A builder of stamping and bending machines needs a threading unit that bolts to one station and puts M6 threads into holes already punched in strip that moves on step by step. Today the parts are threaded on a second machine, which costs handling and lets unthreaded parts through.

The strip runs across the unit, up to 80 mm wide, with the hole in its middle. The unit hangs on a short rail at one side of the hole. The rail is 90 mm long, 80 mm high and 30 mm thick, with a key 34 mm wide and 8 mm high; its claws clamp the unit. The rail's face is 40 mm from the hole, its front end 40 mm ahead of the hole, and the key's middle 125 mm above the strip.

The start height must be adjustable from the machine's control without turning the tap. If a hole is missing, the tap must give way. If the power fails in mid-thread, turning and feed must stay in step and both movements must stop and hold. The unit works in oil mist inside the machine's guard and is lifted by one hook.

The cabinet holds the motor amplifiers. Lubricating oil arrives at 20 bar in a 6 mm tube, forming oil in a 4 mm tube.

The maker builds machine-tool attachments in small lots. Dies and moulds can't be paid for, and one fitter assembles each unit. It is a middle-priced product.

| Target | Value |
|---|---|
| Yearly volume | 120 |
| Thread | M6 x 1, up to 5 mm deep |
| Torque at the spindle | 4.8 N m continuous |
| Thrust on the spindle | 1,000 N |
| Start height shift | 6 mm against 1,000 N |
| Threading, down and up | 2.5 s at most |
| Clear above resting strip | 12 mm at least |
| Size without cables and hoses | 460 long, 170 wide, 410 high (mm) |
| Mass | 32 kg at most |
| Spindle motor rating | 230 V, 1,000 W |

---

Heights are measured from the underside of the block on the rail, distances to the rear from the spindle axis. The strip's top is at -68 mm.

**What the strip and the clock ask**

1. **Stroke.** The tap must rest clear of the strip and end with its 3 mm lead below a 5 mm thread. I give it 22 mm of threading feed and about 6 mm of start shift. The tip goes from -49 to -77.2, which is 9.2 mm past the strip's top.

2. **Speed.** Down and up is 44 turns. At 1,470 rpm (24 mm/s) they take 1.8 s, which leaves time for the shift and the ramps.

**Keeping turn and feed in step**

3. **A lead screw feeds the tap.** A separate feed motor, matched electronically, would allow any pitch. In a power cut, though, the two axes could coast apart and strip the thread. A standing M8 x 1 screw in a bronze nut on the spindle's head can't lose step. The nut has 16 mm of thread, practically all of it engaged at both ends of the feed. The screw's thinnest section is the 6.4 mm relief with its 3.3 mm oilway: 1,000 N / 23.6 mm² = 42 MPa.

4. **The spindle slides through a driven hub.** Two keys broached in the hub run in keyways of the 17 mm spindle. At the drive's 6.2 N m: 844 N / (2 x 49 x 1.49 mm) = 5.8 MPa. All 49 mm stay engaged over the whole stroke. Hub and keys are case-hardened.

**Two motors inside 170 mm of width**

5. **Both drives lie behind the head, one above the other.** Side by side, motors of 140 and 86 mm need 226 mm. A 205 mm motor on top of the yoke, whose top is at 251 mm, makes 52 + 251 + 205 = 508 mm of height from the nose up. Stacked behind, they fit, and the rail's side of the block stays free.

6. **Spindle drive.** The motor gives 3.2 N m at 3,000 rpm, which is 1,005 W. A 23:47 spur pair and a 1:1 mitre pair give 3.2 x 2.043 x 0.95 = 6.2 N m, with 95% assumed for the efficiency. Under the full 1,000 N, driving the lead screw takes about 0.6 N m of it, which leaves 5.6 N m at the tap. A 27:43 pair on the same centres would be faster, but would leave only 4.2 N m, 0.6 N m too little. The spur pair also drops the motor 52.5 mm below the input shaft. In line with that shaft, it would leave 5.5 mm under the upper drive; lowered, it leaves 58 mm, enough for its terminal box.

7. **Start shift through bell cranks.** The same drive, 254 mm long, upright above the yoke would break the height limit. A horizontal ball screw pulls a push rod 23 mm to the rear. Two bell cranks with 75 and 20 mm arms turn 18 degrees and press the yoke, lead screw and spindle down 6.2 mm.
   - Needed at the rod: 1,000 / 3.75 = 267 N, plus 24 N for the return springs.
   - Given: 1.25 N m x 0.9 x 2π / 0.004 m = 1,767 N.
   - The motor is larger than the thrust asks, because the ball nut sits inside its 40 mm bore. Near the strip the amplifier limits the rod to 400 N.

8. **Yoke guidance.** The rollers press within 1 mm of the spindle axis, so two 8 mm guide pins carry only friction and small moments. With the return springs' 91 N, each roller pin takes 545 N, 9.3 mm from the middle of its bush: 5,070 N mm / 97 mm³ = 52 MPa. If the pivot pin takes the whole offset, it sees 545 N x 14.8 mm / 96 mm³ = 84 MPa at the fork's cheek. Two springs push the yoke up with 63 N at home, against under 2 kg of moving weight, and so take up the linkage's play.

**When the hole is missing or the power goes**

9. **Yielding tap holder.** A hexagon drives the holder, which can retreat 10 mm against a spring. With no hole it needs 9.2 mm and loads the tap with about 140 N.

10. **Brakes and position.** Each motor has a spring-applied brake, 4 N m for the spindle and 1 N m for the shift. Multi-turn encoders keep the position without power. One inductive switch reports home, another confirms depth. The feed has 2.5 mm spare above home and 2.3 mm below the stroke; the push rod has 1 mm at each end.

**Oil and wires round moving links**

11. **Oil.** A distributor with eight metering valves feeds six link pins, the lead screw and the hub. Tubes to moving points have slack arches. A fixed nozzle oils the tap at home. Gear chambers are greased through plugs.

12. **Wiring.** Four cables (two switches, upper motor, its brake and encoder) end in a conduit fitting, and only their 3 mm cores run on: 4 x 3² / 12² = 25% of the bore. The spindle motor's cable is tied along the outside.

**Hanging level on one hook**

13. **Lifting arm.** The centre of mass lies about 127 mm behind the spindle: (11.7 x 227 + 8.9 x 92 + 7.5 x 13) / 28.1, for the two drives, the gear case with housing and distributor, and the head. A leaning eye in the fork would sit 56 mm ahead of it. The unit would then hang tail down, swing as it lifts off and pull the eye across its ring. The oil distributor fills the place under the hook, so an arm on the fork reaches over its valves and tubes.
   - Arm's two M6 screws: 278 N x 82 / 15 = 1,520 N together.
   - Fork's two M8 screws: 278 N x 71 / 11 = 1,790 N together. Both are far below the preload of 8.8 screws, about 9 kN for one M6 and 17 kN for one M8.

**Making 120 a year**

- Gear case: sand-cast A356. Its round and square forms would waste much of a solid block, and a pattern is affordable.
- Central housing: milled from continuous-cast iron bar, as it is mostly flat faces.
- Slotted block: milled 7075 aluminium. Nose, links and coupler: milled C45. Fork: milled 42CrMo4.
- Spindle and lead screw: turned 42CrMo4. Hub, pins and spur gears: 16MnCr5, case-hardened and ground.
- Motor shells and shields: turned aluminium. The lower motor's cap is spun.
- Switch and conduit brackets: laser-cut sheet, bent where needed.
- Lifting arm: laser-cut S355 plate, welded to its foot.
- Bought: frameless motors, brakes, encoders, ball screw, mitre gears, bearings, seals, collet, switches and oil fittings.

**Order of assembly**

1. Lower the built hub into the block and add the round flange.
2. Push the input sleeve in from the rear; bolt the gear case over it, then the lower motor, then the nose.
3. Bolt on the central housing. Its toe and two dowels locate it; its foot stands on shims fitted to the measured gap.
4. Add the upper drive, coupler and guide bracket.
5. Pass the spindle down through disc and hub; fit collet and tap from below.
6. Screw in the lead screw, lower the yoke over it and tighten the lock nut.
7. Fit links, fork, pins, oil parts, lifting arm and wiring.

For service, the tap is changed at the end of the stroke with the brakes on. A window in the nose admits the collet key and a 10 mm spanner.

**Check against the brief**

| Target | Verdict |
|---|---|
| 120 a year | Met: one casting pattern, no dies or moulds; no built group reaches 12 kg, so one fitter can lift each |
| M6 x 1, 5 mm deep | Met with the start shifted at least 5 mm down; at the full shift, 9.2 - 3 = 6.2 mm of full thread |
| 4.8 N m | Met by calculation: 3.2 x 47/23 x 0.95 - 0.6 = 5.6 N m at the tap under full thrust. The efficiency is assumed and still to be tested; (4.8 + 0.6) / (3.2 x 47/23) = 83% would do |
| 1,000 N thrust | Met by calculation: 42 MPa in the lead screw, 52 MPa in the roller pins, at most 84 MPa in the pivot pins; tripled for notches, that is 252 MPa against yield points of about 400 MPa (42CrMo4, annealed) and 590 MPa (16MnCr5 core) |
| Shift 6 mm against 1,000 N | Met: 6.2 mm, 291 N needed of the 400 N allowed near the strip; the tap doesn't turn |
| 2.5 s | To be tested: 2.1 s at full speed with the shift both ways, plus ramps |
| 12 mm over strip | Met: 16 mm under the nose, 19 mm under the tap |
| 460 x 170 x 410 mm | Met: about 411 x 152 x 407 mm |
| 32 kg | Estimated at about 28 kg; to be weighed |
| 230 V, 1,000 W | Met: rated shaft power is 1,005 W, the nominal 1 kW |
| Rail and key | Sizes match: 34 x 8 mm slot, full length of the block. It has no room over the 8 mm key yet, so it must be cut deeper and its width toleranced to the key |
| Missing hole | Met: 9.2 of 10 mm used |
| Power cut | In step by the lead screw. Stopping within 1.8 spindle turns is an estimate; to be tested. The brakes hold 4 x 47/23 = 8.2 N m at the spindle and 1 N m x 2π / 0.004 m = 1,571 N at the rod, against 4.8 N m and 291 N. The amplifier slows the push rod over the last 7 mm before either end, so that its brake holds it short of the stop; this is also to be tested |
| One hook | Met by calculation: the lifting arm's eye stands over the centre of mass, 127 mm behind the spindle. That place comes from estimated weights, so how level the unit hangs is still to be tested |
| Oil mist | Not met at the push rod and the conduit: the rod's bush has no seal, so mist can reach the upper drive, and the conduit's fitting is open round its four cables. A rod seal and a sealing insert for the fitting must be added; the drives' other openings have seals or gaskets |
| Middle price | Not costed; parts and hours must be priced before release |

**Weak spots and open points**

- The feed's end stops catch a short overrun, not the motor's full torque, which would overload the lead screw. A torque limit near both ends, sized to the screw, must be set in the amplifier before release.
- The push rod's stops have no buffers. A full-speed runaway to the rear would shear its roll pin. Both stops need buffers.
- Another pitch needs a new screw and nut, and fork, links and yoke must come off.
- Gear case and lower motor hang below strip level. The case's round part starts 70 mm behind the spindle, so strip guides must end before it. The buyer has yet to confirm this room.
- The unit's 28.1 kg hang some 0.12 m behind the block's middle and put about 33 N m on the rail; whether its claws hold that is still to be asked of the buyer.

design.py (build123d, millimetres) builds the pieces and their assembly, and ends with product, the parts list, where each made piece names the folder of its shop programs. Its other words: bodies: what moves as one, the first standing still; joins: how the copies of a body hold; joints: a tree, each at 0 in the pose drawn; stops: copies that meet at the end of a range; loops: pins that close a linkage; couples: gears, screws, belts and cables; springs: their two ends; cables: drawn only; order: each copy with the way it comes from, and how far; show: about six seconds of the product at work; stands: false if it is held, hung or bolted down; mounted: what a wall, door or bench holds; along: threaded on before the wire is fixed; part_of: the larger machine; yearly: how many are made in a year; spec: the ratings, loads, sizes and flows of such a product; drives: what moves each axis; tools: tool points with their payload; unit: two parts of one bought reducer or screw. Part 1 of 5:

FILE: design.py
"""Two-axis threading unit for a stamping and bending machine, set up for M6 x 1.

The lower servo motor turns the spindle through a spur pair and a mitre pair. A lead screw that stands in the yoke feeds
the spindle one pitch a turn. The upper servo drive shifts yoke and lead screw through two bell cranks for the approach.
Unit coordinates: the spindle is the z axis, z = 0 is the underside of the slotted block, the drives lie toward +y.
"""
import functools
import math

from build123d import *


UP, DOWN, NEAR, FAR, FRONT, REAR = (0, 0, 1), (0, 0, -1), (-1, 0, 0), (1, 0, 0), (0, -1, 0), (0, 1, 0)
SIDES = (-1, 1)

# Fits and holes
RUN = 0.04  # running clearance, off the shaft
SLIP = 0.03  # clearance of a spigot
EASY = 0.12  # clearance of a spigot that only guides
PRESS = 0.03  # interference
SHRINK = 0.05  # interference of aluminium that runs warm on steel
TIGHT = 0.02  # a dowel's tight hole is reamed so much under
JOURNAL = 0.01  # k5, under a bearing's inner ring
BOND = 0.05  # glue gap round a stator
LEAD_IN = 0.5
EDGE = 0.3
PITCH = {3: 0.5, 4: 0.7, 5: 0.8, 6: 1, 8: 1.25, 10: 1.5}
CLEAR = {3: 3.4, 4: 4.5, 5: 5.5, 6: 6.6, 8: 9}
HEAD_D = {3: 5.5, 4: 7, 5: 8.5, 6: 10, 8: 13}
SINK_D = {3: 6, 4: 7.5, 5: 9.5, 6: 11}
KEY_AF = {3: 2.5, 4: 3, 5: 4, 6: 5, 8: 6}
POINT, JIG_POINT = math.tan(math.radians(20)), math.tan(math.radians(31))  # of a 140 and a 118 degree drill
DOWEL_D, DOWEL_L = 5, 12
CENTRE_D, CENTRE_DEEP = 3, 2.6  # centre hole, 60 degrees
BEARINGS = {6004: (20, 42, 12), 6005: (25, 47, 12), 6202: (15, 35, 11)}
SHOULDER_D, TAIL_SHOULDER_D = 26, 22  # behind a 6004, and behind the hub of the spindle's brake
CIRCLIPS = {15: (14.3, 1, 3.6, 2.2), 17: (16.2, 1, 3.8, 2.3), 20: (19, 1.2, 4, 2.6), 35: (37, 1.5, 5.4, 3.4)}  # DIN 471, 472: groove, thickness, lug, width
KEY_B, KEY_L, KEY_T1, KEY_T2 = 5, 12, 3, 2.3  # DIN 6885
WIDE_KEY_B, WIDE_KEY_T2 = 8, 3.3  # DIN 6885, for bores over 22 to 30
WAVE_D, WAVE_BORE, WAVE_SHEET, WAVE_H = 34.6, 29, 0.4, 1.7  # wave washer for a 6202
HUB_SHIM, TAIL_SHIM, FOOT_SHIM = (37, 47, 1), (25, 35, 0.5), (6, 12, 1)  # DIN 988: bore, outside, thickness
SEAL_W = 7
SEAL_LEAD_L, SEAL_LEAD_ANGLE = 3.5, 20  # a shaft's lead-in for a lip seal to DIN 3760
SEAL_LEAD_UNDER = 2 * SEAL_LEAD_L * math.tan(math.radians(SEAL_LEAD_ANGLE))
ORING_CORD, ORING_DEEP, ORING_WIDE = 2, 1.5, 2.65  # squeezed 25%
PORT_D, PORT_DEEP, PORT_FACE_D, PLUG_THREAD = 5, 5.5, 8.5, 8  # oil ports M5, screw plugs M8 x 1

# Slotted block, nose and round flange
BLOCK_W, BLOCK_REAR, BLOCK_H = 80, 56, 102
HALF = BLOCK_W / 2
SLOT_Z, SLOT_W, SLOT_DEEP = 40, 34, 8
CHAMBER_D, CHAMBER_Z = 56, 24
NOSE_PLATE, NOSE_H, NOSE_HEEL, NOSE_STEP = 7, 45, 37, 19
NOSE_BOSS_D, NOSE_BOSS_H = 78, 7
NOSE_SPIGOT, NOSE_BORE, NOSE_MOUTH, NOSE_MOUTH_Z, NOSE_WINDOW = 4, 18, 46, -12, 34
NOZZLE_D, NOZZLE_Z, NOZZLE_SEAT_D, NOZZLE_SEAT_DEEP, NOZZLE_HEAD, NOZZLE_GRIP = 8, -31, 10, 5, 2, 15
NOZZLE_L, NOZZLE_JET_D, NOZZLE_JET_L = 38, 1, 7.5
NOSE_SCREW_AT, NOSE_SCREW_Z, NOSE_DOWEL_Y, NOSE_RING_D = 23, -10, 46, 49
FLANGE_D, FLANGE_H, FLANGE_PCD, FLANGE_SINK = 78, 13, 64, 4.5
FLANGE_TOP = BLOCK_H + FLANGE_H
FLANGE_RING_Z, FLANGE_CUP_D, FLANGE_CUP_DEEP = -4, 26, 7
FLANGE_PORT_ANGLE, FLANGE_PORT_Z, FLANGE_PORT_SINK, FLANGE_OILWAY_D = 20, 8, 0.5, 3.4
BLOCK_PLUG_Z = 58

# Gearing
INPUT_Z = 45
SPUR_M, WHEEL_TEETH, PINION_TEETH, WHEEL_W, PINION_W, BACKLASH = 1.5, 47, 23, 14, 16, 0.06
MOTOR_Z = INPUT_Z - SPUR_M * (WHEEL_TEETH + PINION_TEETH) / 2
MITRE_M, MITRE_TEETH, MITRE_FACE, MITRE_TOE = 2, 25, 9, 21
MITRE_WHEEL_BACK, MITRE_PINION_BACK = 38, 35  # from the apex
KEYWAY_ANGLE = 90 + 10 * 360 / MITRE_TEETH  # where the spindle's keyway faces at home
HUB_D, HUB_COLLAR, HUB_BOTTOM, HUB_TOP, HUB_SEAL_D = 25, 30, -4, 105, 40
HUB_BEARING_Z = (NOSE_SPIGOT + HUB_SHIM[2], INPUT_Z + MITRE_WHEEL_BACK)
HUB_BUSH_D, HUB_BUSH_L, HUB_BUSH_CLOSES = 20, 20, 0.04
HUB_BUSH_Z = (16, HUB_TOP - HUB_BUSH_L)
HUB_BORE, HUB_DRILLED, HUB_KEY_B, HUB_KEY_IN = 17.5, 13, 5, 6.6
HUB_KEY_Z = (HUB_BUSH_Z[0] + HUB_BUSH_L, HUB_BUSH_Z[1])
MITRE_KEY_L, MITRE_KEY_H, MITRE_KEY_T1, MITRE_KEY_T2 = 16, 5, 3.1, 2  # DIN 6885-3, low form
MITRE_KEY_Z = INPUT_Z + (MITRE_TOE + MITRE_WHEEL_BACK) / 2
SHAFT_D, SPACER_D, SPACER_L = 15, 21, 8
INPUT_BEARING_Y = (MITRE_PINION_BACK + SPACER_L, 65)
WHEEL_Y = INPUT_BEARING_Y[1] + BEARINGS[6202][2] + SPACER_L
GEAR_MID_Y = WHEEL_Y + WHEEL_W / 2
INPUT_KEY_Y = ((MITRE_TOE + MITRE_PINION_BACK) / 2, GEAR_MID_Y)
SHAFT_END = 2.5  # beyond the last gear
SLEEVE_FRONT, SLEEVE_D, SLEEVE_FLANGE, SLEEVE_NECK, SLEEVE_REAR = 16, 78, 12, 48, 25
SLEEVE_RINGS = ((CHAMBER_D, -8), (SLEEVE_D, 6))

# Spindle, lead screw and tap holder
ROD_D, ROD_BOTTOM, KEYWAY_FLOOR, KEYWAY_TOP, KEYWAY_W = 17, 16, 6.3, 214, 5.1
REAR_KEYWAY_TOP = 120
SPINDLE_HEAD_D, SPINDLE_HEAD_Z, SPINDLE_HEAD_H, SPINDLE_HOLLOW_Z = 30, 224.5, 5, 192
SPINDLE_TOP = SPINDLE_HEAD_Z + SPINDLE_HEAD_H
LEAD_D, LEAD_PITCH, LEAD_TURNS, LEAD_TIP, LEAD_OVERRUN = 8, 1, 22, 195, 2.5
LEAD_NUT_D, LEAD_NUT_L, LEAD_NUT_FLANGE, LEAD_NUT_PCD, OIL_GROOVE_W, OIL_GROOVE_TO = 12, 12, 4, 22, 2, 4.5
LEAD_HEAD_D, LEAD_HEAD_PITCH, LEAD_CENTRE_D, LOCK_NUT_AF, LOCK_NUT_H = 16, 1.5, 7, 24, 8
LEAD_SOCKET_AF, LEAD_SOCKET_DEEP, LEAD_SOCKET_DRILLED = 5, 6, 7
LEAD_COLLAR_D, LEAD_COLLAR_T, LEAD_NECK_D, LEAD_NECK_L, LEAD_RELIEF_D, LEAD_RELIEF_L = 24, 2, 13.5, 6.5, 6.4, 2.5
LEAD_OILWAY_D, LEAD_INLET, LEAD_OUTLET, LEAD_PLUG_Z, LEAD_PLUG_THREAD_Z = 3.3, 4, -5, 10.5, 5.3  # heights over the collar's underside
LEAD_SHOULDER = SPINDLE_TOP + LEAD_NUT_FLANGE + LEAD_OVERRUN
DISC_D, DISC_Z, DISC_T, DISC_HUB_D, DISC_HUB_L = 48, 145.5, 3, 25, 5
HOLDER_SHANK, HOLDER_TOP, HOLDER_FACE, HOLDER_YIELD = 9, 50, -9, 10
HOLDER_AF, HOLDER_CORNERS_D, HOLDER_HEX_TOP, HOLDER_PLAY = 10, 11.2, 28, 0.08
HEX_SOCKET_TOP, HOLDER_GUIDE_TOP = HOLDER_HEX_TOP + HOLDER_YIELD + 0.5, HOLDER_TOP + HOLDER_YIELD + 2
HOLDER_PIN_D, HOLDER_PIN_L, HOLDER_PIN_Z = 3, 14, 44
HOLDER_SPRING_D, HOLDER_SPRING_WIRE, HOLDER_SPRING_COILS, HOLDER_SPRING_L, HOLDER_SPRING_FREE = 8.4, 1.5, 20.5, 50, 59  # 69 to 146 N
CHUCK_THREAD, CHUCK_PITCH, CHUCK_NUT_D, COLLET_MOUTH, COLLET_BACK_D, COLLET_CONE, COLLET_L = 13, 0.75, 16, 11, 6.6, 8, 18  # ER11 seat to ISO 15488, mini nut
COLLET_Z = HOLDER_FACE - 4.5
TAP_D, TAP_L, TAP_SQUARE, TAP_TIP = 6, 56, 4.9, -49  # DIN 352 M6

# Yoke and its guide
YOKE_W, YOKE_CORNER, YOKE_Z, YOKE_PLATE, YOKE_BODY = 54, 5, 226, 5, 15
YOKE_WINDOW, YOKE_SCREW_AT = 41, 20
YOKE_POCKET_D, YOKE_HOLE, NOTCH_X, NOTCH_W, YOKE_BOTTOM_SCREW_AT = 32, 17, 20.5, 19, (20.5, 16)
YOKE_PORT_Y, YOKE_OILWAY_D, YOKE_OILWAY_Z, YOKE_RING_BORE, YOKE_RING_CORD, YOKE_RING_SEAT_D, YOKE_RING_DEEP = 21.5, 2.5, 11, 6, 1, 8.1, 0.75
BODY_Z = YOKE_Z + YOKE_PLATE
YOKE_POCKET_DEEP = LEAD_SHOULDER + LEAD_COLLAR_T - BODY_Z
GUIDE_X, GUIDE_Y, GUIDE_D, GUIDE_L, GUIDE_GRIP, GUIDE_BUSH_D, GUIDE_PLAY = 11, 21, 8, 60, 10, 12, 0.06
LEDGE_W, LEDGE_FRONT, LEDGE_Z, LEDGE_T, LEDGE_BACK_T, LEDGE_BACK_H = 40, 13, 180, 16, 12, 28
LEDGE_SCREW_X, LEDGE_SCREW_Z, LEDGE_DOWEL_Z = 11, 202, 190
RETURN_SPRING_D, RETURN_SPRING_WIRE, RETURN_SPRING_COILS, RETURN_SPRING_FREE = 11, 1.2, 10, 44
RETURN_SPRING_L = YOKE_Z - LEDGE_Z - LEDGE_T

# Fork, side links and pins
PIVOT_Y, PIVOT_Z = 19, BODY_Z + YOKE_BODY / 2
SHORT_ARM, LONG_ARM = 20, 75
DRIVE_Z, NOTCH_Y = PIVOT_Z - LONG_ARM, PIVOT_Y - SHORT_ARM + 0.5
LINK_X, LINK_T, LINK_TOP, LINK_FRONT, LINK_KNEE, LINK_R, LINK_CORNER = 29, 10, 13.5, 32, 23, 11.5, 2.5
PIN_D, LINK_BUSH_D, OIL_D, OILWAY_D = 10, 14, 2, 3
PIVOT_FLANGE_D, PIVOT_FLANGE_T, PIVOT_PCD, PIVOT_SINK = 30, 5, 21, 3
LOWER_HEAD_D, LOWER_HEAD_T, LOWER_BOSS_D, LOWER_BOSS_T = 21, 2, 14, 1.3
END_PLAY, ROLLER_D = 0.2, YOKE_BODY - 0.06
LOWER_GROOVE_D, LOWER_GROOVE_W = 8.4, 4.2
PIVOT_OUTLET, LOWER_OUTLET = -15, -7.5  # oil holes under the pins' heads
FORK_W, FORK_FRONT, FORK_BOTTOM, FORK_TOP, FORK_BAR_Y, FORK_GAP = 98, 4, 220, 267, 29, 72
FORK_TIP_Z, FORK_CHIN_Y, FORK_CREST_Y = (224, 249.5), 22, (35, 44)
FORK_RELIEF_Y, FORK_RELIEF_Z = 43, 256
FORK_BOSS_W, FORK_BOSS_REAR, FORK_GROOVE_W, FORK_GROOVE_Y, FORK_GROOVE_DEEP = 40, 67, 12, 44, 3
FORK_SCREW_X, FORK_SCREW_Z, FORK_DOWEL_X, FORK_DOWEL_Z, FORK_DOWEL_D, FORK_DOWEL_L = 20, 231, 7.5, 226, 6, 24
EYE_OUTER, EYE_INNER, EYE_T, EYE_LEAN = 40, 25, 10, 45
EYE_AT = (12.7, 88.4)  # down the fork's slope and out of it: over the unit's centre of mass, 127 behind the spindle
ARM_FOOT_L, ARM_FOOT_T, ARM_STEM, ARM_KNEE, ARM_SCREW_X = 30, 10, (-14, 10), 45, 13
EYE_SEAT = (0, (FORK_CREST_Y[1] + FORK_BOSS_REAR) / 2, FORK_TOP - (FORK_BOSS_REAR - FORK_CREST_Y[1]) / 2)
EYE_WAY = (0, math.sin(math.radians(EYE_LEAN)), math.cos(math.radians(EYE_LEAN)))
COUPLER_W, COUPLER_H, COUPLER_FRONT, COUPLER_BAR, COUPLER_NOTCH_W, COUPLER_NOTCH = 57, 20, 11, 11, 36, 5
COUPLER_L, CLEVIS_W, CLEVIS_GAP, CLEVIS_FROM, WRIST_D = 32, 28, 12.2, 20, 8
COUPLER_SET_X = (COUPLER_W + COUPLER_NOTCH_W) / 4
WRIST_SET_X, WRIST_GROOVE_D = (CLEVIS_W + CLEVIS_GAP) / 4, 6.6
WRIST_Y = PIVOT_Y + COUPLER_L
APPROACH, APPROACH_SPARE = 23, 1  # stroke of the push rod, and what is left to a stop at each end

# Central housing
CASE_TOP = 93
HOUSING_REAR, HOUSING_TOP, TOWER_REAR, TOWER_TOP, TOWER_HOLE_D, TOWER_HOLE_Z = 116, 207, 72, 241, 12, 214
TOE_FRONT, TOE_H, TOE_SCREW_X, TOE_DOWEL_X, TOE_Y = 41, 12, 18, 31, 48
FOOT_REAR, FOOT_H, FOOT_SCREW_X, FOOT_Y, STEP_GAP = 131, 10, 14, 124.5, 0.5
CLEVIS_ROOM_D, DRIVE_SPIGOT, DRIVE_SCREW_Y = 42, 3, 86
CLEVIS_ROOM_Y = WRIST_Y + COUPLER_H / 2 + APPROACH + APPROACH_SPARE
PUSH_D, PUSH_REAR, PUSH_EYE, PUSH_TONGUE, PUSH_BUSH_D, PUSH_BUSH_L = 20, 118, 9, 12, 26, 25
PUSH_COLLAR_D, PUSH_COLLAR_L = 25, 4
PUSH_BUSH_Y = PUSH_REAR - PUSH_COLLAR_L - APPROACH_SPARE - PUSH_BUSH_L

# Upper drive, measured from the housing's rear face
DRIVE_D, DRIVE_SEAM, DRIVE_END, DRIVE_WALL, DRIVE_PCD = 86, 118, 254, 4, 78
DRIVE_STATOR = dict(d=70, stack=18, ends=5, bore=51, shaft=40, rim=2, slots=18, poles=20)
DRIVE_STATOR_Z, DRIVE_BEARING_Z, DRIVE_TAIL_END = 68, 84, 184
BALL_D, BALL_LEAD, BALL_L, BALL_END_D, BALL_END_L, BALL_PIN_D = 10, 4, 66, 8, 14, 3
BALL_NUT_Z, BALL_NUT_D, BALL_NUT_L, BALL_FLANGE_D, BALL_FLANGE_T, BALL_FLAT, BALL_PCD = 38, 26, 24, 46, 10, 28, 36
BALL_ANGLES = (30, 150, 210, 330)
SCREW_ROOM_Z = PUSH_REAR - HOUSING_REAR + BALL_L + APPROACH + 3
BRAKE_PLATE_T, BRAKE_PLATE_WEB, BRAKE_PLATE_PCD, TIE_PCD, DRIVE_CAP_D, DRIVE_CAP_T = 8, 3, 64, 68, 81, 11
DRIVE_CAP_RING_Z, SEAM_RING_D, SEAM_RING_CORD, SEAM_RING_DEEP, SEAM_RING_WIDE = 3.3, 80, 1.5, 1.15, 2.1
BRAKE_D, BRAKE_L, BRAKE_PCD, BRAKE_DISC, BRAKE_ARMATURE, BRAKE_HUB_D, BRAKE_HUB_L = 56, 29, 48, 5, 3, 14, 10
BRAKE_Z = DRIVE_SEAM + BRAKE_PLATE_T
BRAKE_ANGLES, PLATE_ANGLES, TIE_ANGLES = (30, 150, 270), (90, 210, 330), (0, 180)
TAIL_D, TAIL_KEY_B, TAIL_KEY_L, TAIL_KEY_T1 = 8, 2, 8, 1.2
ENCODER_D, ENCODER_H, ENCODER_PCD, ENCODER_EAR, ENCODER_PLATE_T, ENCODER_SET_Z = 36, 18, 44, 2.5, 4, 21.5
DRIVE_ENCODER_Z = BRAKE_Z + BRAKE_L + ENCODER_PLATE_T

# Gear case
CASE_REAR, CASE_FACE, CASE_FRONT_D, CASE_REAR_D, CASE_HEAD_W, CASE_SLAB_Z = 138, 70, 120, 136, 112, 54
CASE_RIB, CASE_RIM, CASE_HUB_D, CASE_POCKET_DEEP, CASE_RIB_STEP = 4, 4.5, 54, 27, 30
CASE_PAD_D, CASE_EAR_D, CASE_DRAFT = 86, 14, 1.5
CASE_DIMPLE_X, CASE_DIMPLE_Z, CASE_DIMPLE_W, CASE_DIMPLE_H, CASE_DIMPLE_DEEP = 47, 73, 9, 28, 10
CASE_CHAMBER_D, CASE_CHAMBER_Y, CASE_PINION_D, CASE_PINION_Y = 76, 104, 46, 78
CASE_SCREW_X, CASE_SCREW_RISE, CASE_SCREW_Y, CASE_PLUG_Z = 31, 37, 96, 76
SHIELD_PCD, SHIELD_ANGLES, SHIELD_SCREW_Y = 94, (45, 105, 255, 315), 99

# Lower motor, measured from the gear case's rear face; angles run from straight down toward the near side
MOTOR_D, RING_L, SHELL_END, MOTOR_END = 140, 36, 158, 205
MOTOR_STATOR = dict(d=115, stack=25, ends=6.5, bore=87, shaft=72, rim=2.8, slots=24, poles=28)
MOTOR_STATOR_Z, SHIELD_BOSS_D, SHIELD_BOSS_L, SHIELD_WEB, MOTOR_SPIGOT, MOTOR_SEAL_D = 77, 52, 36, 16, 4, 35
MOTOR_BEARING_Z, SHIELD_RING_Z = (-26, 156), -29
MOTOR_PCD, MOTOR_ANGLES, MOTOR_SCREW_Z = 124, (15, 105, 195, 285), 26
CARRIER_BORE, CARRIER_COLLAR, END_SHIELD_T, CAP_T, CAP_R, CAP_SCREW_Z, CAP_THREAD_L, CAP_ANGLES = 24, 3, 16, 2, 6, 164, 9, (90, 210, 330)
CARRIER_KEY_H, CARRIER_KEY_L, CARRIER_KEY_T1 = 7, 20, 4  # DIN 6885
CAP_RING_D, CAP_RING_CORD, CAP_RING_WIDE, CAP_RING_Z = 131.5, 3, 4.15, 170  # squeezed 25%
SPINDLE_BRAKE = dict(d=87, l=42.3, pcd=72, hole=4.3, sleeve=8, flange=6, disc=6, armature=5, air=0.3, hub_d=24, hub_l=18)
SPINDLE_BRAKE_ANGLES, SPINDLE_BRAKE_Z = (90, 210, 330), SHELL_END - MOTOR_SPIGOT
SPINDLE_BRAKE_HUB_Z = SPINDLE_BRAKE_Z - SPINDLE_BRAKE["flange"] - SPINDLE_BRAKE["hub_l"]
SPINDLE_BRAKE_KEY_Z = SPINDLE_BRAKE_HUB_Z + SPINDLE_BRAKE["hub_l"] / 2
TAIL_SHIM_Z = MOTOR_BEARING_Z[1] + BEARINGS[6202][2] + WAVE_H
CAP_GAP = 0.4  # round the end shield, and between the cap's trimmed rim and the shell
CAP_LEAD_L, CAP_LEAD_ANGLE, CAP_LEAD_R = 3, 20, 1  # lead-in for the O-ring to ISO 3601-2, and its blend into the bore
CAP_BORE = MOTOR_D - 2 * CAP_T
CAP_MOUTH_D = CAP_BORE + 2 * CAP_LEAD_L * math.tan(math.radians(CAP_LEAD_ANGLE))
END_SHIELD_D = CAP_BORE - CAP_GAP
CARRIER_Z = MOTOR_STATOR_Z - 2 - CARRIER_COLLAR
CARRIER_L = MOTOR_STATOR["stack"] + 4 + CARRIER_COLLAR
MOTOR_ENCODER_Z, LEAD_HOLE_R = SHELL_END + END_SHIELD_T, 50
RING_HOLE_D, RING_HOLE_DEEP, RING_HOLE_Z, RING_HOLE_ANGLE, EARTH_Z, EARTH_APART = 9, 8, 15, 133, 84, 10
BASE = MOTOR_D / 2 - MOTOR_Z  # the lower motor lies on the floor

# Terminal boxes: width, length, height over the shell, lid, corner radius, wall, end wall, floor, screw, its place, gland, its height, its pad's size and rise
SMALL_BOX = dict(w=30, l=40, h=32, lid=3, r=2, wall=3, end=7.5, floor=8, screw=3, at=(9.5, 15.5), gland=12, gland_z=18, pad=20, rise=2, wire_y=-6, strip_y=7, shell=DRIVE_D)
LARGE_BOX = dict(w=52, l=86, h=29, lid=4, r=8, wall=3, end=12, floor=6, screw=4, at=(16, 36), gland=16, gland_z=16, pad=25, rise=3, wire_y=20, strip_y=-4, shell=MOTOR_D)
SMALL_BOX_Z, LARGE_BOX_Z, LARGE_BOX_ANGLE, WIRE_HOLE, GLAND_PITCH, LID_EDGE = (32, 172), 110, 150, 8, 1.5, 0.8
BOX_EARTH_AT, BOX_THREAD_L = (15, -21), 8.5

# Switches and their brackets
SWITCH_D, SWITCH_L, SWITCH_CAP, SWITCH_NUT_H, SWITCH_HOLE, DEPTH_GAP = 12, 56, 3, 7, 12.4, 1.2
HOME_GAP = LEAD_OVERRUN + 1
HOME_Y, HOME_W, HOME_T, HOME_FRONT, HOME_H, HOME_LIP, HOME_FOOT = -25, 36, 3, -41, 47, -16, -25.5
HOME_SCREW_X, HOME_SCREW_Y, HOME_SINK = 10, -30.5, 4
DEPTH_Z, DEPTH_T, DEPTH_H, DEPTH_FRONT, DEPTH_REAR, DEPTH_SCREW_Y, DEPTH_SCREW_Z = 131, 3, 21, -10, 96, (70, 88), 114
DEPTH_RAISE, DEPTH_LOWER = 2, 6  # how far the bracket's slots let it move
CONDUIT_D, CONDUIT_BORE, CONDUIT_RIB, CONDUIT_X, CONDUIT_Z, CONDUIT_THREAD, CONDUIT_SLEEVE = 16, 12, 4.5, -64, 196, 16, 14
STAY_T, STAY_H, STAY_FOOT, STAY_FLAP, STAY_HOLE, STAY_SCREW_Y, STAY_SCREW_APART = 2, 34, 18, 37, 16.4, 67, 24

# Oil distributor
OIL_W, OIL_FRONT, OIL_REAR, OIL_H = 84, 90, 143, 22
OIL_STEP_X, OIL_STEP_FRONT, OIL_STEP_H = -60, 106, 14
VALVE_APART, VALVE_Y, VALVE_H, VALVE_THREAD = 17, (114, 131), 29, 8
VALVE_X = [(k - 1.5) * VALVE_APART for k in range(4)]
GALLERY_D, RISER_D, GALLERY_Z, INLET_Y, INLET_THREAD, OIL_SCREW_X, OIL_SCREW_Y = 7, 4, 7.5, 98, 10, 12, 99
BANJO_OUT, BANJO_H, FITTING_H = 9, 17.5, 16


def circle_of(pcd, angles, z=0):
    return [(pcd / 2 * math.cos(math.radians(a)), pcd / 2 * math.sin(math.radians(a)), z) for a in angles]


def radial(angle):
    return circle_of(2, [angle])[0]


def pair(x, y, z):
    return [(side * x, y, z) for side in SIDES]


def facing(way, points):
    """Places on a face whose outward normal is way."""
    return [Plane(point, z_dir=way).location for point in points]


def about_motor(pcd, angles, y):
    """Points round the lower motor's axis, in unit coordinates."""
    return [(-b, y, MOTOR_Z - a) for a, b, _ in circle_of(pcd, angles)]


def box_screws(box, z):
    return [(side * box["at"][0], side * box["at"][1], z) for side in SIDES]


def box_seat(box, angle, z):
    """Where a terminal box stands on its shell, in the shell's coordinates."""
    return Rot(0, 0, angle) * Plane((box["shell"] / 2, 0, z), x_dir=(0, 1, 0), z_dir=(1, 0, 0)).location


FLANGE_ANGLES = (45, 135, 225, 315)
NOSE_SCREWS = [(x * NOSE_SCREW_AT, y * NOSE_SCREW_AT) for x in SIDES for y in SIDES]
CASE_SCREWS = [(x * CASE_SCREW_X, INPUT_Z + z * CASE_SCREW_RISE) for x in SIDES for z in SIDES]
DRIVE_SCREWS = [(x, DRIVE_Z + z) for x, z, _ in circle_of(DRIVE_PCD, FLANGE_ANGLES)]
STAY_SCREWS = [(STAY_SCREW_Y, CONDUIT_Z + side * STAY_SCREW_APART / 2) for side in SIDES]
YOKE_SCREWS_TOP = [(side * YOKE_SCREW_AT, side * YOKE_SCREW_AT) for side in SIDES]
YOKE_SCREWS_BOTTOM = [(side * YOKE_BOTTOM_SCREW_AT[0], -side * YOKE_BOTTOM_SCREW_AT[1]) for side in SIDES]
PIVOT_ANGLES = (90, 210, 330)
LINK_HOLES = [(0, 0), (-SHORT_ARM, 0), (0, -LONG_ARM)]
VALVES = [(x, y) for x in VALVE_X for y in VALVE_Y]
FLANGE_PORT = Rot(0, 0, FLANGE_PORT_ANGLE) * Plane((FLANGE_D / 2 - FLANGE_PORT_SINK, 0, FLANGE_PORT_Z), x_dir=REAR, z_dir=FAR).location


# ---- Sketches and holes


def half_section(*corners):
    """Half the section of a round piece. Corners: (diameter, z) or (diameter, z, chamfer)."""
    points, out = [Vector(c[0] / 2, 0, c[1]) for c in corners], []
    for k, (corner, point) in enumerate(zip(corners, points)):
        if len(corner) > 2:
            out += [point + (other - point).normalized() * corner[2] for other in (points[k - 1], points[(k + 1) % len(points)])]
        else:
            out.append(point)
    return Face(Wire.make_polygon(out))


def groove(d, root, start, width):
    """Corners of a groove in the diameter d; a negative width runs toward -z."""
    return [(d, start), (root, start), (root, start + width), (d, start + width)]


def ring_groove(d, middle):
    """Corners of an O-ring's groove in a spigot of the nominal diameter d, in rising order."""
    return groove(d - SLIP, d - 2 * ORING_DEEP, middle - ORING_WIDE / 2, ORING_WIDE)


def clip_groove(d, face, way):
    """Corners of the circlip groove that begins at a face and lies on its way side, in rising order."""
    root, thick = CIRCLIPS[round(d)][:2]
    return groove(d, root, face if way > 0 else face - thick - 0.1, thick + 0.1)


def hole(*corners):
    add(Solid.revolve(half_section(*corners), 360, Axis.Z), mode=Mode.SUBTRACT)


def drilled(d, depth, point=0):
    hole((0, 1), (d, 1), (d, -depth), (0, -depth - point * d / 2))


def tapped(d, depth, pitch=None, through=False, above=0):
    pitch = pitch or PITCH[d]
    core, floor = round(d - pitch, 1), depth + 2.5 * pitch
    hole((0, above), (d, above), (d, -depth), *([(0, -depth)] if through else [(core, -depth), (core, -floor), (0, -floor - POINT * core / 2)]))


def reamed(d, depth, through=False):
    core = round(d - 0.2, 1)
    floor = [(0, -depth)] if through else [(core, -depth), (core, -depth - 1), (0, -depth - 1 - POINT * core / 2)]
    hole((0, 0), (d + 2 * EDGE, 0), (d, -EDGE), (d, -depth), *floor)


def bored(*steps):
    """A stepped bore, (diameter, depth) after (diameter, depth), with a lead-in."""
    corners, z = [(0, 0), (steps[0][0] + 2 * LEAD_IN, 0)], LEAD_IN
    for d, depth in steps:
        corners, z = corners + [(d, -z), (d, -depth)], depth
    hole(*corners, (0, -z))


def counterbored(screw, sink, depth):
    hole((0, 0), (SINK_D[screw], 0), (SINK_D[screw], -sink), (CLEAR[screw], -sink), (CLEAR[screw], -depth), (0, -depth))


def countersunk(screw, depth):
    top = 2.24 * screw  # ISO 10642
    hole((0, 0), (top, 0), (CLEAR[screw], (CLEAR[screw] - top) / 2), (CLEAR[screw], -depth), (0, -depth))


def socket(af, top, depth):
    with BuildSketch(Plane.XY.offset(top), mode=Mode.PRIVATE) as key:
        RegularPolygon(af / 2, 6, major_radius=False)
    extrude(key.sketch, -depth, mode=Mode.SUBTRACT)


def keyseat(width, length, floor, places):
    """Round-ended keyseats along z, open toward +x."""
    with BuildSketch(Plane.YZ.offset(floor), mode=Mode.PRIVATE) as seats:
        with Locations(*[(0, z) for z in places]):
            SlotOverall(length, width, rotation=90)
    return seats.sketch


def keyed_bore(d):
    with BuildSketch(mode=Mode.PRIVATE) as bore:
        Circle(d / 2)
        Rectangle(d / 2 + KEY_T2, KEY_B, align=(Align.MIN, Align.CENTER))
    return bore.sketch


def flank(teeth, module, backlash, count):
    """Radius and half angle of an involute tooth, from root to tip."""
    pitch = module * teeth / 2
    base, root = pitch * math.cos(math.radians(20)), pitch - 1.25 * module
    involute = lambda r: math.sqrt((r / base) ** 2 - 1) - math.acos(base / r)
    half = (math.pi * module / 2 - backlash) / 2 / pitch + involute(pitch)
    start = max(base, root)
    radii = [start + (pitch + module - start) * (k / (count - 1)) ** 1.4 for k in range(count)]
    return [(root, half)] * (root < base) + [(r, half - involute(r)) for r in radii]


def spur_outline(teeth):
    side, step, edges = flank(teeth, SPUR_M, BACKLASH, 5), 2 * math.pi / teeth, []
    at = lambda r, a: Vector(r * math.cos(a), r * math.sin(a))
    (root, foot), (tip, land) = side[0], side[-1]
    for mid in (k * step for k in range(teeth)):
        for way in SIDES:
            points = [at(r, mid + way * a) for r, a in side]
            edges += [Edge.make_line(*points[:2]), Edge.make_spline(points[1:])] if len(side) > 5 else [Edge.make_spline(points)]
        edges.append(Edge.make_three_point_arc(at(tip, mid - land), at(tip, mid), at(tip, mid + land)))
        edges.append(Edge.make_three_point_arc(at(root, mid + foot), at(root, mid + step / 2), at(root, mid + step - foot)))
    return Face(Wire.combine(edges)[0])


# ---- Spindle head


def make_slotted_block():
    with BuildPart() as block:
        with Locations((0, -HALF, 0)):
            Box(BLOCK_W, HALF + BLOCK_REAR, BLOCK_H, align=(Align.CENTER, Align.MIN, Align.MIN))
        with Locations((-HALF, 0, SLOT_Z)):  # takes the key of the host's mounting rail; the host's claws clamp the block
            Box(SLOT_DEEP, 4 * BLOCK_REAR, SLOT_W, align=(Align.MIN, Align.CENTER, Align.MIN), mode=Mode.SUBTRACT)
        sides, ends = block.faces().group_by(Axis.X), block.faces().group_by(Axis.Z)
        chamfer((sides[0] + sides[-1] + ends[0] + ends[-1]).edges(), LEAD_IN)
        with Locations((0, 0, BLOCK_H)):
            bored((CHAMBER_D, BLOCK_H - CHAMBER_Z))
        with Locations(*facing(DOWN, [(0, 0, 0)])):
            bored((BEARINGS[6005][1], CHAMBER_Z))
        with Locations(*facing(REAR, [(0, BLOCK_REAR, INPUT_Z)])):  # for the input sleeve and the mitre pinion
            bored((CHAMBER_D, SLEEVE_FRONT + 2), (CHAMBER_D - 2, BLOCK_REAR))
        with Locations(*circle_of(FLANGE_PCD, FLANGE_ANGLES, BLOCK_H)):
            tapped(4, 12.5)
        with Locations(*pair(TOE_SCREW_X, TOE_Y, BLOCK_H)):
            tapped(6, 14.5)
        with Locations(*pair(TOE_DOWEL_X, TOE_Y, BLOCK_H)):
            reamed(DOWEL_D - TIGHT, DOWEL_L / 2)
        with Locations(*facing(DOWN, [(x, y, 0) for x, y in NOSE_SCREWS])):
            tapped(5, 11)
        with Locations(*facing(DOWN, [(0, NOSE_DOWEL_Y, 0)])):
            reamed(DOWEL_D, DOWEL_L / 2 + 1)
        with Locations(*facing(REAR, [(x, BLOCK_REAR, z) for x, z in CASE_SCREWS])):
            tapped(6, 16.5)
        with Locations(*facing(FAR, [(HALF, 0, BLOCK_PLUG_Z)])):  # grease for the mitre pair goes in here
            tapped(PLUG_THREAD, HALF / 2, 1, through=True)
    return block.part


def make_nose():
    side, bottom = SLOT_DEEP - HALF, -NOSE_H - NOSE_BOSS_H
    with BuildPart() as nose:
        with Locations((0, -HALF, 0)):
            Box(BLOCK_W, HALF + BLOCK_REAR, NOSE_PLATE, align=(Align.CENTER, Align.MIN, Align.MAX))
        with BuildSketch(Plane.YZ.offset(side)):
            Polygon((-HALF, 0), (-HALF, -NOSE_H), (NOSE_STEP, -NOSE_H), (NOSE_STEP, -NOSE_HEEL), (BLOCK_REAR, -NOSE_HEEL), (BLOCK_REAR, 0), align=None)
        extrude(amount=HALF - side, dir=FAR)
        with BuildSketch(Plane.XY.offset(bottom)):
            Circle(NOSE_BOSS_D / 2)
            with Locations((side, NOSE_STEP)):
                Rectangle(BLOCK_W, BLOCK_W, align=(Align.MIN, Align.MAX), mode=Mode.INTERSECT)
        extrude(amount=NOSE_BOSS_H)
        spigot = BEARINGS[6005][1] - EASY
        revolve(half_section((0, 0), (spigot, 0), (spigot, NOSE_SPIGOT, LEAD_IN), (0, NOSE_SPIGOT)), Axis.Z)
        with Locations((0, 0, NOSE_SPIGOT)):
            bored((HUB_SEAL_D, NOSE_SPIGOT - HUB_BOTTOM), (HUB_D + 2, NOSE_SPIGOT - HUB_BOTTOM + 2), (NOSE_BORE, NOSE_H))
        hole(*groove(NOSE_RING_D, NOSE_RING_D + 2 * ORING_WIDE, 0, -ORING_DEEP))
        with Locations(*facing(DOWN, [(0, 0, bottom)])):  # room for chips and oil
            drilled(NOSE_MOUTH, NOSE_MOUTH_Z - bottom)
        with Locations((0, 0, bottom)):  # window on the far side, for the collet's key and a spanner on the holder
            Box(HALF, NOSE_WINDOW, NOSE_MOUTH_Z - bottom, align=(Align.MIN, Align.CENTER, Align.MIN), mode=Mode.SUBTRACT)
            Box(HALF, NOSE_STEP, -NOSE_HEEL - bottom, align=Align.MIN, mode=Mode.SUBTRACT)
        with Locations(*facing(REAR, [(0, BLOCK_REAR, NOZZLE_Z)])):  # for the oil nozzle
            drilled(NOZZLE_SEAT_D, NOZZLE_SEAT_DEEP)
            drilled(NOZZLE_D, BLOCK_REAR)
        with Locations(*facing(DOWN, [(x, y, bottom) for x, y in NOSE_SCREWS])):
            counterbored(5, NOSE_SCREW_Z - bottom, -bottom)
        with Locations((0, NOSE_DOWEL_Y, 0)):
            reamed(DOWEL_D - TIGHT, DOWEL_L / 2)
    return nose.part


def make_oil_nozzle():
    """Squirts forming oil into the grooves of the tap as it rests at home. Its origin lies under its head."""
    grip, stem, head = NOZZLE_D + PRESS, NOZZLE_D - 1, NOZZLE_SEAT_D - 0.4
    with BuildPart() as nozzle:
        revolve(half_section(
            (0, -NOZZLE_L), (stem, -NOZZLE_L, 2), (stem, -NOZZLE_GRIP - 1), (grip, -NOZZLE_GRIP), (grip, 0), (head, 0), (head, NOZZLE_HEAD, EDGE), (0, NOZZLE_HEAD)), Axis.Z)
        with Locations((0, 0, NOZZLE_HEAD)):
            tapped(PORT_D, PORT_DEEP)
            drilled(PORT_D - PITCH[PORT_D], NOZZLE_HEAD + NOZZLE_L - NOZZLE_JET_L, POINT)
            drilled(NOZZLE_JET_D, NOZZLE_HEAD + NOZZLE_L)
    return nozzle.part


def make_round_flange():
    spigot, seat, low = CHAMBER_D - SLIP, BEARINGS[6005][1], HUB_BEARING_Z[1] - BLOCK_H
    shoulder, room, cup = low + BEARINGS[6005][2], HUB_TOP - BLOCK_H + 1, FLANGE_H - FLANGE_CUP_DEEP
    with BuildPart() as flange:
        revolve(half_section(
            (spigot, low, LEAD_IN), *ring_groove(CHAMBER_D, FLANGE_RING_Z), (spigot, 0), (FLANGE_D, 0, EDGE), (FLANGE_D, FLANGE_H, LEAD_IN),
            (FLANGE_CUP_D, FLANGE_H, EDGE), (FLANGE_CUP_D, cup), (ROD_D + 1, cup, EDGE), (ROD_D + 1, room),
            (HUB_D + 2, room), (HUB_D + 2, room - 2), (HUB_SEAL_D, room - 2), (HUB_SEAL_D, shoulder, LEAD_IN), (seat, shoulder), (seat, low, LEAD_IN)), Axis.Z)
        with Locations(*circle_of(FLANGE_PCD, FLANGE_ANGLES, FLANGE_H)):
            counterbored(4, FLANGE_SINK, FLANGE_H)
        with Locations(*facing(DOWN, pair(HOME_SCREW_X, HOME_SCREW_Y, 0))):
            counterbored(3, HOME_SINK, FLANGE_H)
        with Locations(FLANGE_PORT):  # oil runs into the cup round the spindle, and down its keyways to the hub's keys and bushes
            drilled(PORT_FACE_D, 0)
            tapped(PORT_D, PORT_DEEP)
            drilled(FLANGE_OILWAY_D, FLANGE_D / 2 - FLANGE_CUP_D / 2 + 1)
    return flange.part


def hub_bore():
    """The hub's bore between its bushes. Two keys stand in it, which slide in the spindle's keyways."""
    with BuildSketch(mode=Mode.PRIVATE) as bore:
        Circle(HUB_BORE / 2)
        with PolarLocations(HUB_KEY_IN, 2):
            Rectangle(HUB_KEY_B, HUB_KEY_B, align=(Align.MIN, Align.CENTER), mode=Mode.SUBTRACT)
    return bore.sketch


def make_drive_hub():
    d, low, high = HUB_D + JOURNAL, HUB_BEARING_Z[0] + BEARINGS[6005][2], INPUT_Z + MITRE_TOE
    with BuildPart() as hub:
        revolve(half_section(
            (d - SEAL_LEAD_UNDER, HUB_BOTTOM), (d, HUB_BOTTOM + SEAL_LEAD_L), (d, low), (HUB_COLLAR, low, EDGE), (HUB_COLLAR, high, EDGE), (d, high),
            (d, HUB_TOP - SEAL_LEAD_L), (d - SEAL_LEAD_UNDER, HUB_TOP),
            (HUB_BUSH_D, HUB_TOP, LEAD_IN), (HUB_BUSH_D, HUB_KEY_Z[1]), (HUB_DRILLED, HUB_KEY_Z[1], 1), (HUB_DRILLED, HUB_KEY_Z[0]),
            (HUB_BUSH_D, HUB_KEY_Z[0]), (HUB_BUSH_D, HUB_BOTTOM, LEAD_IN)), Axis.Z)
        extrude(hub_bore(), HUB_TOP, mode=Mode.SUBTRACT)
        extrude(keyseat(WIDE_KEY_B, MITRE_KEY_L, HUB_D / 2 - MITRE_KEY_T1, [MITRE_KEY_Z]), HUB_D, mode=Mode.SUBTRACT)
    return hub.part


def bush(bore, outside, length):
    with BuildPart() as ring:
        revolve(half_section((outside, 0, LEAD_IN), (outside, length, LEAD_IN), (bore, length, EDGE), (bore, 0, EDGE)), Axis.Z)
    return ring.part


def make_hub_bush():
    """Its bore closes to size as it is pressed in."""
    return bush(ROD_D + HUB_BUSH_CLOSES, HUB_BUSH_D + 2 * PRESS, HUB_BUSH_L)


def holder_hexagon(af):
    """Two of its flats face the keyways."""
    with BuildSketch(mode=Mode.PRIVATE) as hexagon:
        RegularPolygon(af / 2, 6, major_radius=False, rotation=30)
    return hexagon.sketch


def make_spindle():
    d, seat, spring_floor, hollow = ROD_D - RUN, SPINDLE_TOP - LEAD_NUT_L - 0.5, HOLDER_TOP + HOLDER_SPRING_L, LEAD_D + 0.5
    mouth = HOLDER_AF - 0.1
    with BuildPart() as spindle:
        revolve(half_section(
            (d, ROD_BOTTOM, LEAD_IN), *clip_groove(d, DISC_Z + DISC_T, 1), (d, SPINDLE_HEAD_Z), (SPINDLE_HEAD_D, SPINDLE_HEAD_Z, EDGE), (SPINDLE_HEAD_D, SPINDLE_TOP, EDGE),
            (LEAD_NUT_D, SPINDLE_TOP, LEAD_IN), (LEAD_NUT_D, seat), (hollow, seat), (hollow, SPINDLE_HOLLOW_Z), (0, SPINDLE_HOLLOW_Z - POINT * hollow / 2),
            (0, spring_floor), (HOLDER_SHANK - 0.2, spring_floor), (HOLDER_SHANK - 0.2, HOLDER_GUIDE_TOP), (HOLDER_SHANK, HOLDER_GUIDE_TOP),
            (HOLDER_SHANK, HEX_SOCKET_TOP + 1.5), (mouth, HEX_SOCKET_TOP + 1.5), (mouth, ROD_BOTTOM, LEAD_IN)), Axis.Z)
        extrude(holder_hexagon(HOLDER_AF), HEX_SOCKET_TOP, mode=Mode.SUBTRACT)  # drives the tap holder
        for angle, top in ((0, KEYWAY_TOP), (180, REAR_KEYWAY_TOP)):
            extrude(keyseat(KEYWAY_W, top, KEYWAY_FLOOR, [top / 2]).rotate(Axis.Z, angle), ROD_D, mode=Mode.SUBTRACT)
        with Locations(*facing(REAR, [(0, ROD_D / 2, HOLDER_PIN_Z)])):
            drilled(HOLDER_PIN_D, ROD_D)
        with Locations(*circle_of(LEAD_NUT_PCD, (90, 270), SPINDLE_TOP)):
            tapped(3, SPINDLE_HEAD_H, through=True)
    return spindle.part


def make_lead_nut():
    d = LEAD_NUT_D - RUN
    with BuildPart() as nut:
        revolve(half_section((d, -LEAD_NUT_L, LEAD_IN), (d, 0), (SPINDLE_HEAD_D, 0, EDGE), (SPINDLE_HEAD_D, LEAD_NUT_FLANGE, EDGE), (LEAD_D, LEAD_NUT_FLANGE), (LEAD_D, -LEAD_NUT_L)), Axis.Z)
        with Locations(*circle_of(LEAD_NUT_PCD, (90, 270), LEAD_NUT_FLANGE)):
            countersunk(3, LEAD_NUT_FLANGE)
        Box(OIL_GROOVE_TO, OIL_GROOVE_W, 4 * LEAD_NUT_L, align=(Align.MIN, Align.CENTER, Align.CENTER), mode=Mode.SUBTRACT)
    return nut.part


def make_lead_screw():
    """It has play in the yoke, finds the spindle's axis in its nut, and is then clamped on its collar. Its origin lies under the collar."""
    top, tip, neck = BODY_Z + YOKE_BODY + LOCK_NUT_H - LEAD_SHOULDER, LEAD_TIP - LEAD_SHOULDER, LEAD_COLLAR_T + LEAD_NECK_L
    with BuildPart() as screw:
        revolve(half_section(
            (0, tip), (LEAD_D, tip, 0.6), (LEAD_D, -LEAD_RELIEF_L), (LEAD_RELIEF_D, -LEAD_RELIEF_L), (LEAD_RELIEF_D, 0), (LEAD_COLLAR_D, 0, EDGE), (LEAD_COLLAR_D, LEAD_COLLAR_T, EDGE),
            (LEAD_NECK_D, LEAD_COLLAR_T), (LEAD_NECK_D, neck), (LEAD_HEAD_D, neck), (LEAD_HEAD_D, top, 1), (LEAD_CENTRE_D, top), (0, top - LEAD_CENTRE_D / 2)), Axis.Z)
        with Locations((0, 0, top)):
            drilled(LEAD_SOCKET_AF - 0.1, LEAD_SOCKET_DRILLED, POINT)
            drilled(LEAD_OILWAY_D, top - LEAD_OUTLET + OIL_D / 2, POINT)
            tapped(4, top - LEAD_PLUG_THREAD_Z)
        socket(LEAD_SOCKET_AF, top, LEAD_SOCKET_DEEP)  # a hex key holds it while the lock nut is tightened
        for d, z in ((LEAD_NECK_D, LEAD_INLET), (LEAD_D, LEAD_OUTLET)):  # oil comes in from the room round the neck, and leaves inside the nut
            with Locations(*facing(FAR, [(d / 2, 0, z)])):
                drilled(OIL_D, d / 2)
    return screw.part


def make_target_disc():
    """A circlip backs it from above."""
    with BuildPart() as disc:
        revolve(half_section(
            (DISC_HUB_D, -DISC_HUB_L, EDGE), (DISC_HUB_D, 0), (DISC_D, 0, EDGE), (DISC_D, DISC_T, EDGE), (ROD_D, DISC_T, EDGE), (ROD_D, -DISC_HUB_L, EDGE)), Axis.Z)
        with Locations(*facing(FAR, [(DISC_HUB_D / 2, 0, -DISC_HUB_L / 2)])):  # its set screw bears on the keyway's floor
            tapped(3, DISC_HUB_D / 2, through=True)
    return disc.part


def collet_d(z):
    return COLLET_MOUTH - 2 * math.tan(math.radians(COLLET_CONE)) * (z - HOLDER_FACE)

def make_tap_holder():
    """The spindle drives it by its hexagon. At the end of the stroke the hexagon stands in the nose's window, and a 10 spanner holds it against the collet's key."""
    shank, collar, cone_end, floor = HOLDER_SHANK - RUN, ROD_BOTTOM - HOLDER_YIELD, COLLET_Z + COLLET_L - 0.5, TAP_TIP + TAP_L + 1
    with BuildPart() as holder:
        revolve(half_section(
            (CHUCK_THREAD, HOLDER_FACE, LEAD_IN), (CHUCK_THREAD, 0), (CHUCK_THREAD - 1.2, 0), (CHUCK_THREAD - 1.2, 2), (CHUCK_THREAD, 2, EDGE), (CHUCK_THREAD, collar, EDGE),
            (HOLDER_CORNERS_D, collar), (HOLDER_CORNERS_D, HOLDER_HEX_TOP, 1), (shank, HOLDER_HEX_TOP), (shank, HOLDER_TOP, LEAD_IN), (0, HOLDER_TOP),
            (0, floor), (COLLET_BACK_D, floor), (COLLET_BACK_D, cone_end), (collet_d(cone_end), cone_end), (COLLET_MOUTH, HOLDER_FACE)), Axis.Z)
        with BuildSketch(Plane.XY.offset(collar)):
            Circle(CHUCK_THREAD / 2)
            add(holder_hexagon(HOLDER_AF - HOLDER_PLAY), mode=Mode.SUBTRACT)
        extrude(amount=HOLDER_HEX_TOP - collar, mode=Mode.SUBTRACT)
        with BuildSketch(Plane.XZ):  # the cross pin keeps it in the spindle, and carries no torque
            with Locations((0, HOLDER_PIN_Z - HOLDER_YIELD / 2)):
                SlotOverall(HOLDER_YIELD + HOLDER_PIN_D + 0.1, HOLDER_PIN_D + 0.5, rotation=90)
        extrude(amount=HOLDER_SHANK, both=True, mode=Mode.SUBTRACT)
    return holder.part


def coil(outer, wire, length):
    with BuildPart() as spring:
        revolve(half_section((outer, 0), (outer, length), (outer - 2 * wire, length), (outer - 2 * wire, 0)), Axis.Z)
    return spring.part


def make_holder_spring():
    return coil(HOLDER_SPRING_D, HOLDER_SPRING_WIRE, HOLDER_SPRING_L)


def make_return_spring():
    return coil(RETURN_SPRING_D, RETURN_SPRING_WIRE, RETURN_SPRING_L)


# ---- Yoke and linkage


def yoke_outline():
    with BuildSketch(mode=Mode.PRIVATE) as outline:
        Rectangle(YOKE_W, YOKE_W)
        chamfer(outline.vertices(), YOKE_CORNER)
    return outline.sketch


def make_yoke_body():
    with BuildPart() as yoke:
        extrude(yoke_outline(), YOKE_BODY)
        with BuildSketch():  # the roller pins run here, between the two plates
            with Locations(*pair(NOTCH_X + YOKE_CORNER, NOTCH_Y, 0)):
                RectangleRounded(2 * YOKE_CORNER, NOTCH_W, 3.2)
        extrude(amount=YOKE_BODY, mode=Mode.SUBTRACT)
        chamfer(yoke.faces().filter_by(Axis.Z).edges(), LEAD_IN)
        with Locations(*facing(DOWN, [(0, 0, 0)])):
            bored((YOKE_POCKET_D, YOKE_POCKET_DEEP), (YOKE_HOLE, YOKE_BODY))
        with Locations(*facing(DOWN, [(0, YOKE_PORT_Y, 0)])):  # oil rises from the bottom plate, and runs forward to the lead screw's neck
            drilled(YOKE_RING_SEAT_D, YOKE_RING_DEEP)
            drilled(YOKE_OILWAY_D, YOKE_OILWAY_Z + 1, POINT)
        with Locations(*facing(REAR, [(0, YOKE_W / 2, YOKE_OILWAY_Z)])):
            drilled(YOKE_OILWAY_D, YOKE_W / 2)
            tapped(3, 4)
        with Locations(*facing(DOWN, pair(GUIDE_X, GUIDE_Y, 0))):
            reamed(GUIDE_D, GUIDE_GRIP)
        with Locations(*[(x, y, YOKE_BODY) for x, y in YOKE_SCREWS_TOP]):
            drilled(CLEAR[5], YOKE_BODY)
        with Locations(*[(x, y, YOKE_BODY) for x, y in YOKE_SCREWS_BOTTOM]):
            tapped(5, YOKE_BODY, through=True)
    return yoke.part


def make_yoke_top_plate():
    with BuildPart() as plate:
        extrude(yoke_outline(), YOKE_PLATE)
        chamfer(plate.faces().sort_by(Axis.Z)[-1].edges(), LEAD_IN)
        with Locations((0, 0, YOKE_PLATE)):
            bored((YOKE_WINDOW, YOKE_PLATE))
        with Locations(*[(x, y, YOKE_PLATE) for x, y in YOKE_SCREWS_TOP]):
            drilled(CLEAR[5], YOKE_PLATE)
    return plate.part


def make_yoke_bottom_plate():
    """The roller pins press on its hardened tracks, so it is screwed to the body at all four corners."""
    with BuildPart() as plate:
        extrude(yoke_outline(), YOKE_PLATE)
        chamfer(plate.faces().sort_by(Axis.Z)[0].edges(), LEAD_IN)
        with Locations(*facing(DOWN, [(0, 0, 0)])):
            bored((YOKE_POCKET_D, YOKE_PLATE))
        with Locations(*facing(DOWN, pair(GUIDE_X, GUIDE_Y, 0))):
            drilled(GUIDE_D + 0.3, YOKE_PLATE)
        with Locations(*facing(DOWN, [(x, y, 0) for x, y in YOKE_SCREWS_BOTTOM])):
            countersunk(5, YOKE_PLATE)
        with Locations(*[(x, y, YOKE_PLATE) for x, y in YOKE_SCREWS_TOP]):
            tapped(5, YOKE_PLATE, through=True)
        with Locations((0, YOKE_PORT_Y, YOKE_PLATE)):  # oil port of the lead screw
            tapped(PORT_D, YOKE_PLATE, through=True)
    return plate.part


def make_guide_pin():
    """Its origin is the end that is pressed into the yoke."""
    grip, d = GUIDE_D + PRESS, GUIDE_D - GUIDE_PLAY
    with BuildPart() as pin:
        revolve(half_section((0, 0), (grip, 0, LEAD_IN), (grip, GUIDE_GRIP), (d, GUIDE_GRIP), (d, GUIDE_L, 1), (CENTRE_D, GUIDE_L), (0, GUIDE_L - CENTRE_DEEP)), Axis.Z)
    return pin.part


def make_guide_bracket():
    """Its origin lies on the housing's front face, under the ledge."""
    front = LEDGE_FRONT - BLOCK_REAR
    with BuildPart() as bracket:
        with BuildSketch(Plane.YZ):
            Polygon((front, 0), (0, 0), (0, LEDGE_BACK_H), (-LEDGE_BACK_T, LEDGE_BACK_H), (-LEDGE_BACK_T, LEDGE_T), (front, LEDGE_T), align=None)
        extrude(amount=LEDGE_W / 2, both=True)
        with Locations((0, -BLOCK_REAR, LEDGE_T)):  # clears the spindle's head
            drilled(YOKE_POCKET_D, LEDGE_T)
        with Locations(*pair(GUIDE_X, GUIDE_Y - BLOCK_REAR, LEDGE_T)):
            reamed(GUIDE_BUSH_D, LEDGE_T, through=True)
        with Locations(*facing(REAR, pair(LEDGE_SCREW_X, 0, LEDGE_SCREW_Z - LEDGE_Z))):
            drilled(CLEAR[6], LEDGE_BACK_T)
        with Locations(*facing(REAR, pair(LEDGE_SCREW_X, 0, LEDGE_DOWEL_Z - LEDGE_Z))):
            reamed(DOWEL_D - TIGHT, DOWEL_L / 2)
    return bracket.part


def make_fork():
    """Drawn in unit coordinates; its own origin is moved to the middle of the pivot axis."""
    slope = lambda y: (y, FORK_TOP + FORK_CREST_Y[1] - y)
    relief = LINK_T + 1
    at = lambda points: [(x, y - PIVOT_Y, z - PIVOT_Z) for x, y, z in points]
    side_view = Plane((0, -PIVOT_Y, -PIVOT_Z), x_dir=REAR, z_dir=FAR)
    with BuildPart() as fork:
        with BuildSketch(side_view):
            Polygon((FORK_FRONT, FORK_TIP_Z[0]), (FORK_CHIN_Y, FORK_BOTTOM), (BLOCK_REAR, FORK_BOTTOM), slope(BLOCK_REAR), slope(FORK_CREST_Y[1]),
                    (FORK_CREST_Y[0], FORK_TOP), (FORK_FRONT, FORK_TIP_Z[1]), align=None)
        extrude(amount=FORK_W / 2, both=True)
        with BuildSketch(side_view):  # seat of the lifting arm; it rests on the housing's tower
            Polygon((BLOCK_REAR, TOWER_TOP), (FORK_BOSS_REAR, TOWER_TOP), slope(FORK_BOSS_REAR), slope(BLOCK_REAR), align=None)
        extrude(amount=FORK_BOSS_W / 2, both=True)
        with Locations((0, FORK_BAR_Y - PIVOT_Y, 0)):
            Box(FORK_GAP, FORK_W, FORK_W, align=(Align.CENTER, Align.MAX, Align.CENTER), mode=Mode.SUBTRACT)
        with BuildSketch(Plane.XY.offset(FORK_RELIEF_Z - PIVOT_Z)):  # the links swing in here
            with Locations(*pair(LINK_X + LINK_T / 2, -PIVOT_Y, 0)):
                SlotOverall(2 * FORK_RELIEF_Y, relief, rotation=90)
        extrude(amount=FORK_BOTTOM - FORK_RELIEF_Z, mode=Mode.SUBTRACT)
        with BuildSketch(Plane.XY.offset(FORK_BOTTOM - PIVOT_Z)):  # clears the yoke's oil fitting
            SlotOverall(2 * (FORK_GROOVE_Y - PIVOT_Y), FORK_GROOVE_W, rotation=90)
        extrude(amount=FORK_GROOVE_DEEP, mode=Mode.SUBTRACT)
        for side in SIDES:
            cheek = FORK_W / 2 - LINK_X - LINK_T
            with Locations(*facing((side, 0, 0), [(side * FORK_W / 2, 0, 0)])):
                reamed(PIN_D, cheek, through=True)
            with Locations(*facing((side, 0, 0), [(side * FORK_W / 2, y, z) for y, z, _ in circle_of(PIVOT_PCD, PIVOT_ANGLES)])):
                tapped(3, 7)
        with Locations(*facing(REAR, at(pair(FORK_SCREW_X, BLOCK_REAR, FORK_SCREW_Z)))):
            tapped(8, 15.5)
        with Locations(*facing(REAR, at(pair(FORK_DOWEL_X, BLOCK_REAR, FORK_DOWEL_Z)))):
            reamed(FORK_DOWEL_D - TIGHT, FORK_DOWEL_L - TOWER_REAR + BLOCK_REAR)
        with Locations(*facing(EYE_WAY, at(pair(ARM_SCREW_X, EYE_SEAT[1], EYE_SEAT[2])))):
            tapped(6, 16.5)
    return fork.part


def make_lifting_arm():
    """A plate welded to a foot. Its origin is the middle of its seat on the fork; z runs out of the slope, y down the slope."""
    (y, z), r = EYE_AT, EYE_OUTER / 2
    with BuildPart() as arm:
        with BuildSketch():
            Rectangle(FORK_BOSS_W, ARM_FOOT_L)
        extrude(amount=ARM_FOOT_T)
        with BuildSketch(Plane.YZ):  # it passes over the oil distributor's tubes
            Polygon((ARM_STEM[0], 0), (ARM_STEM[1], 0), (ARM_STEM[1], ARM_KNEE), (y + 0.8 * r, z - 0.6 * r), (y - r, z), align=None)
            with Locations((y, z)):
                Circle(r)
                Circle(EYE_INNER / 2, mode=Mode.SUBTRACT)
        extrude(amount=EYE_T / 2, both=True)
        with Locations(*pair(ARM_SCREW_X, 0, ARM_FOOT_T)):
            drilled(CLEAR[6], ARM_FOOT_T)
    return arm.part
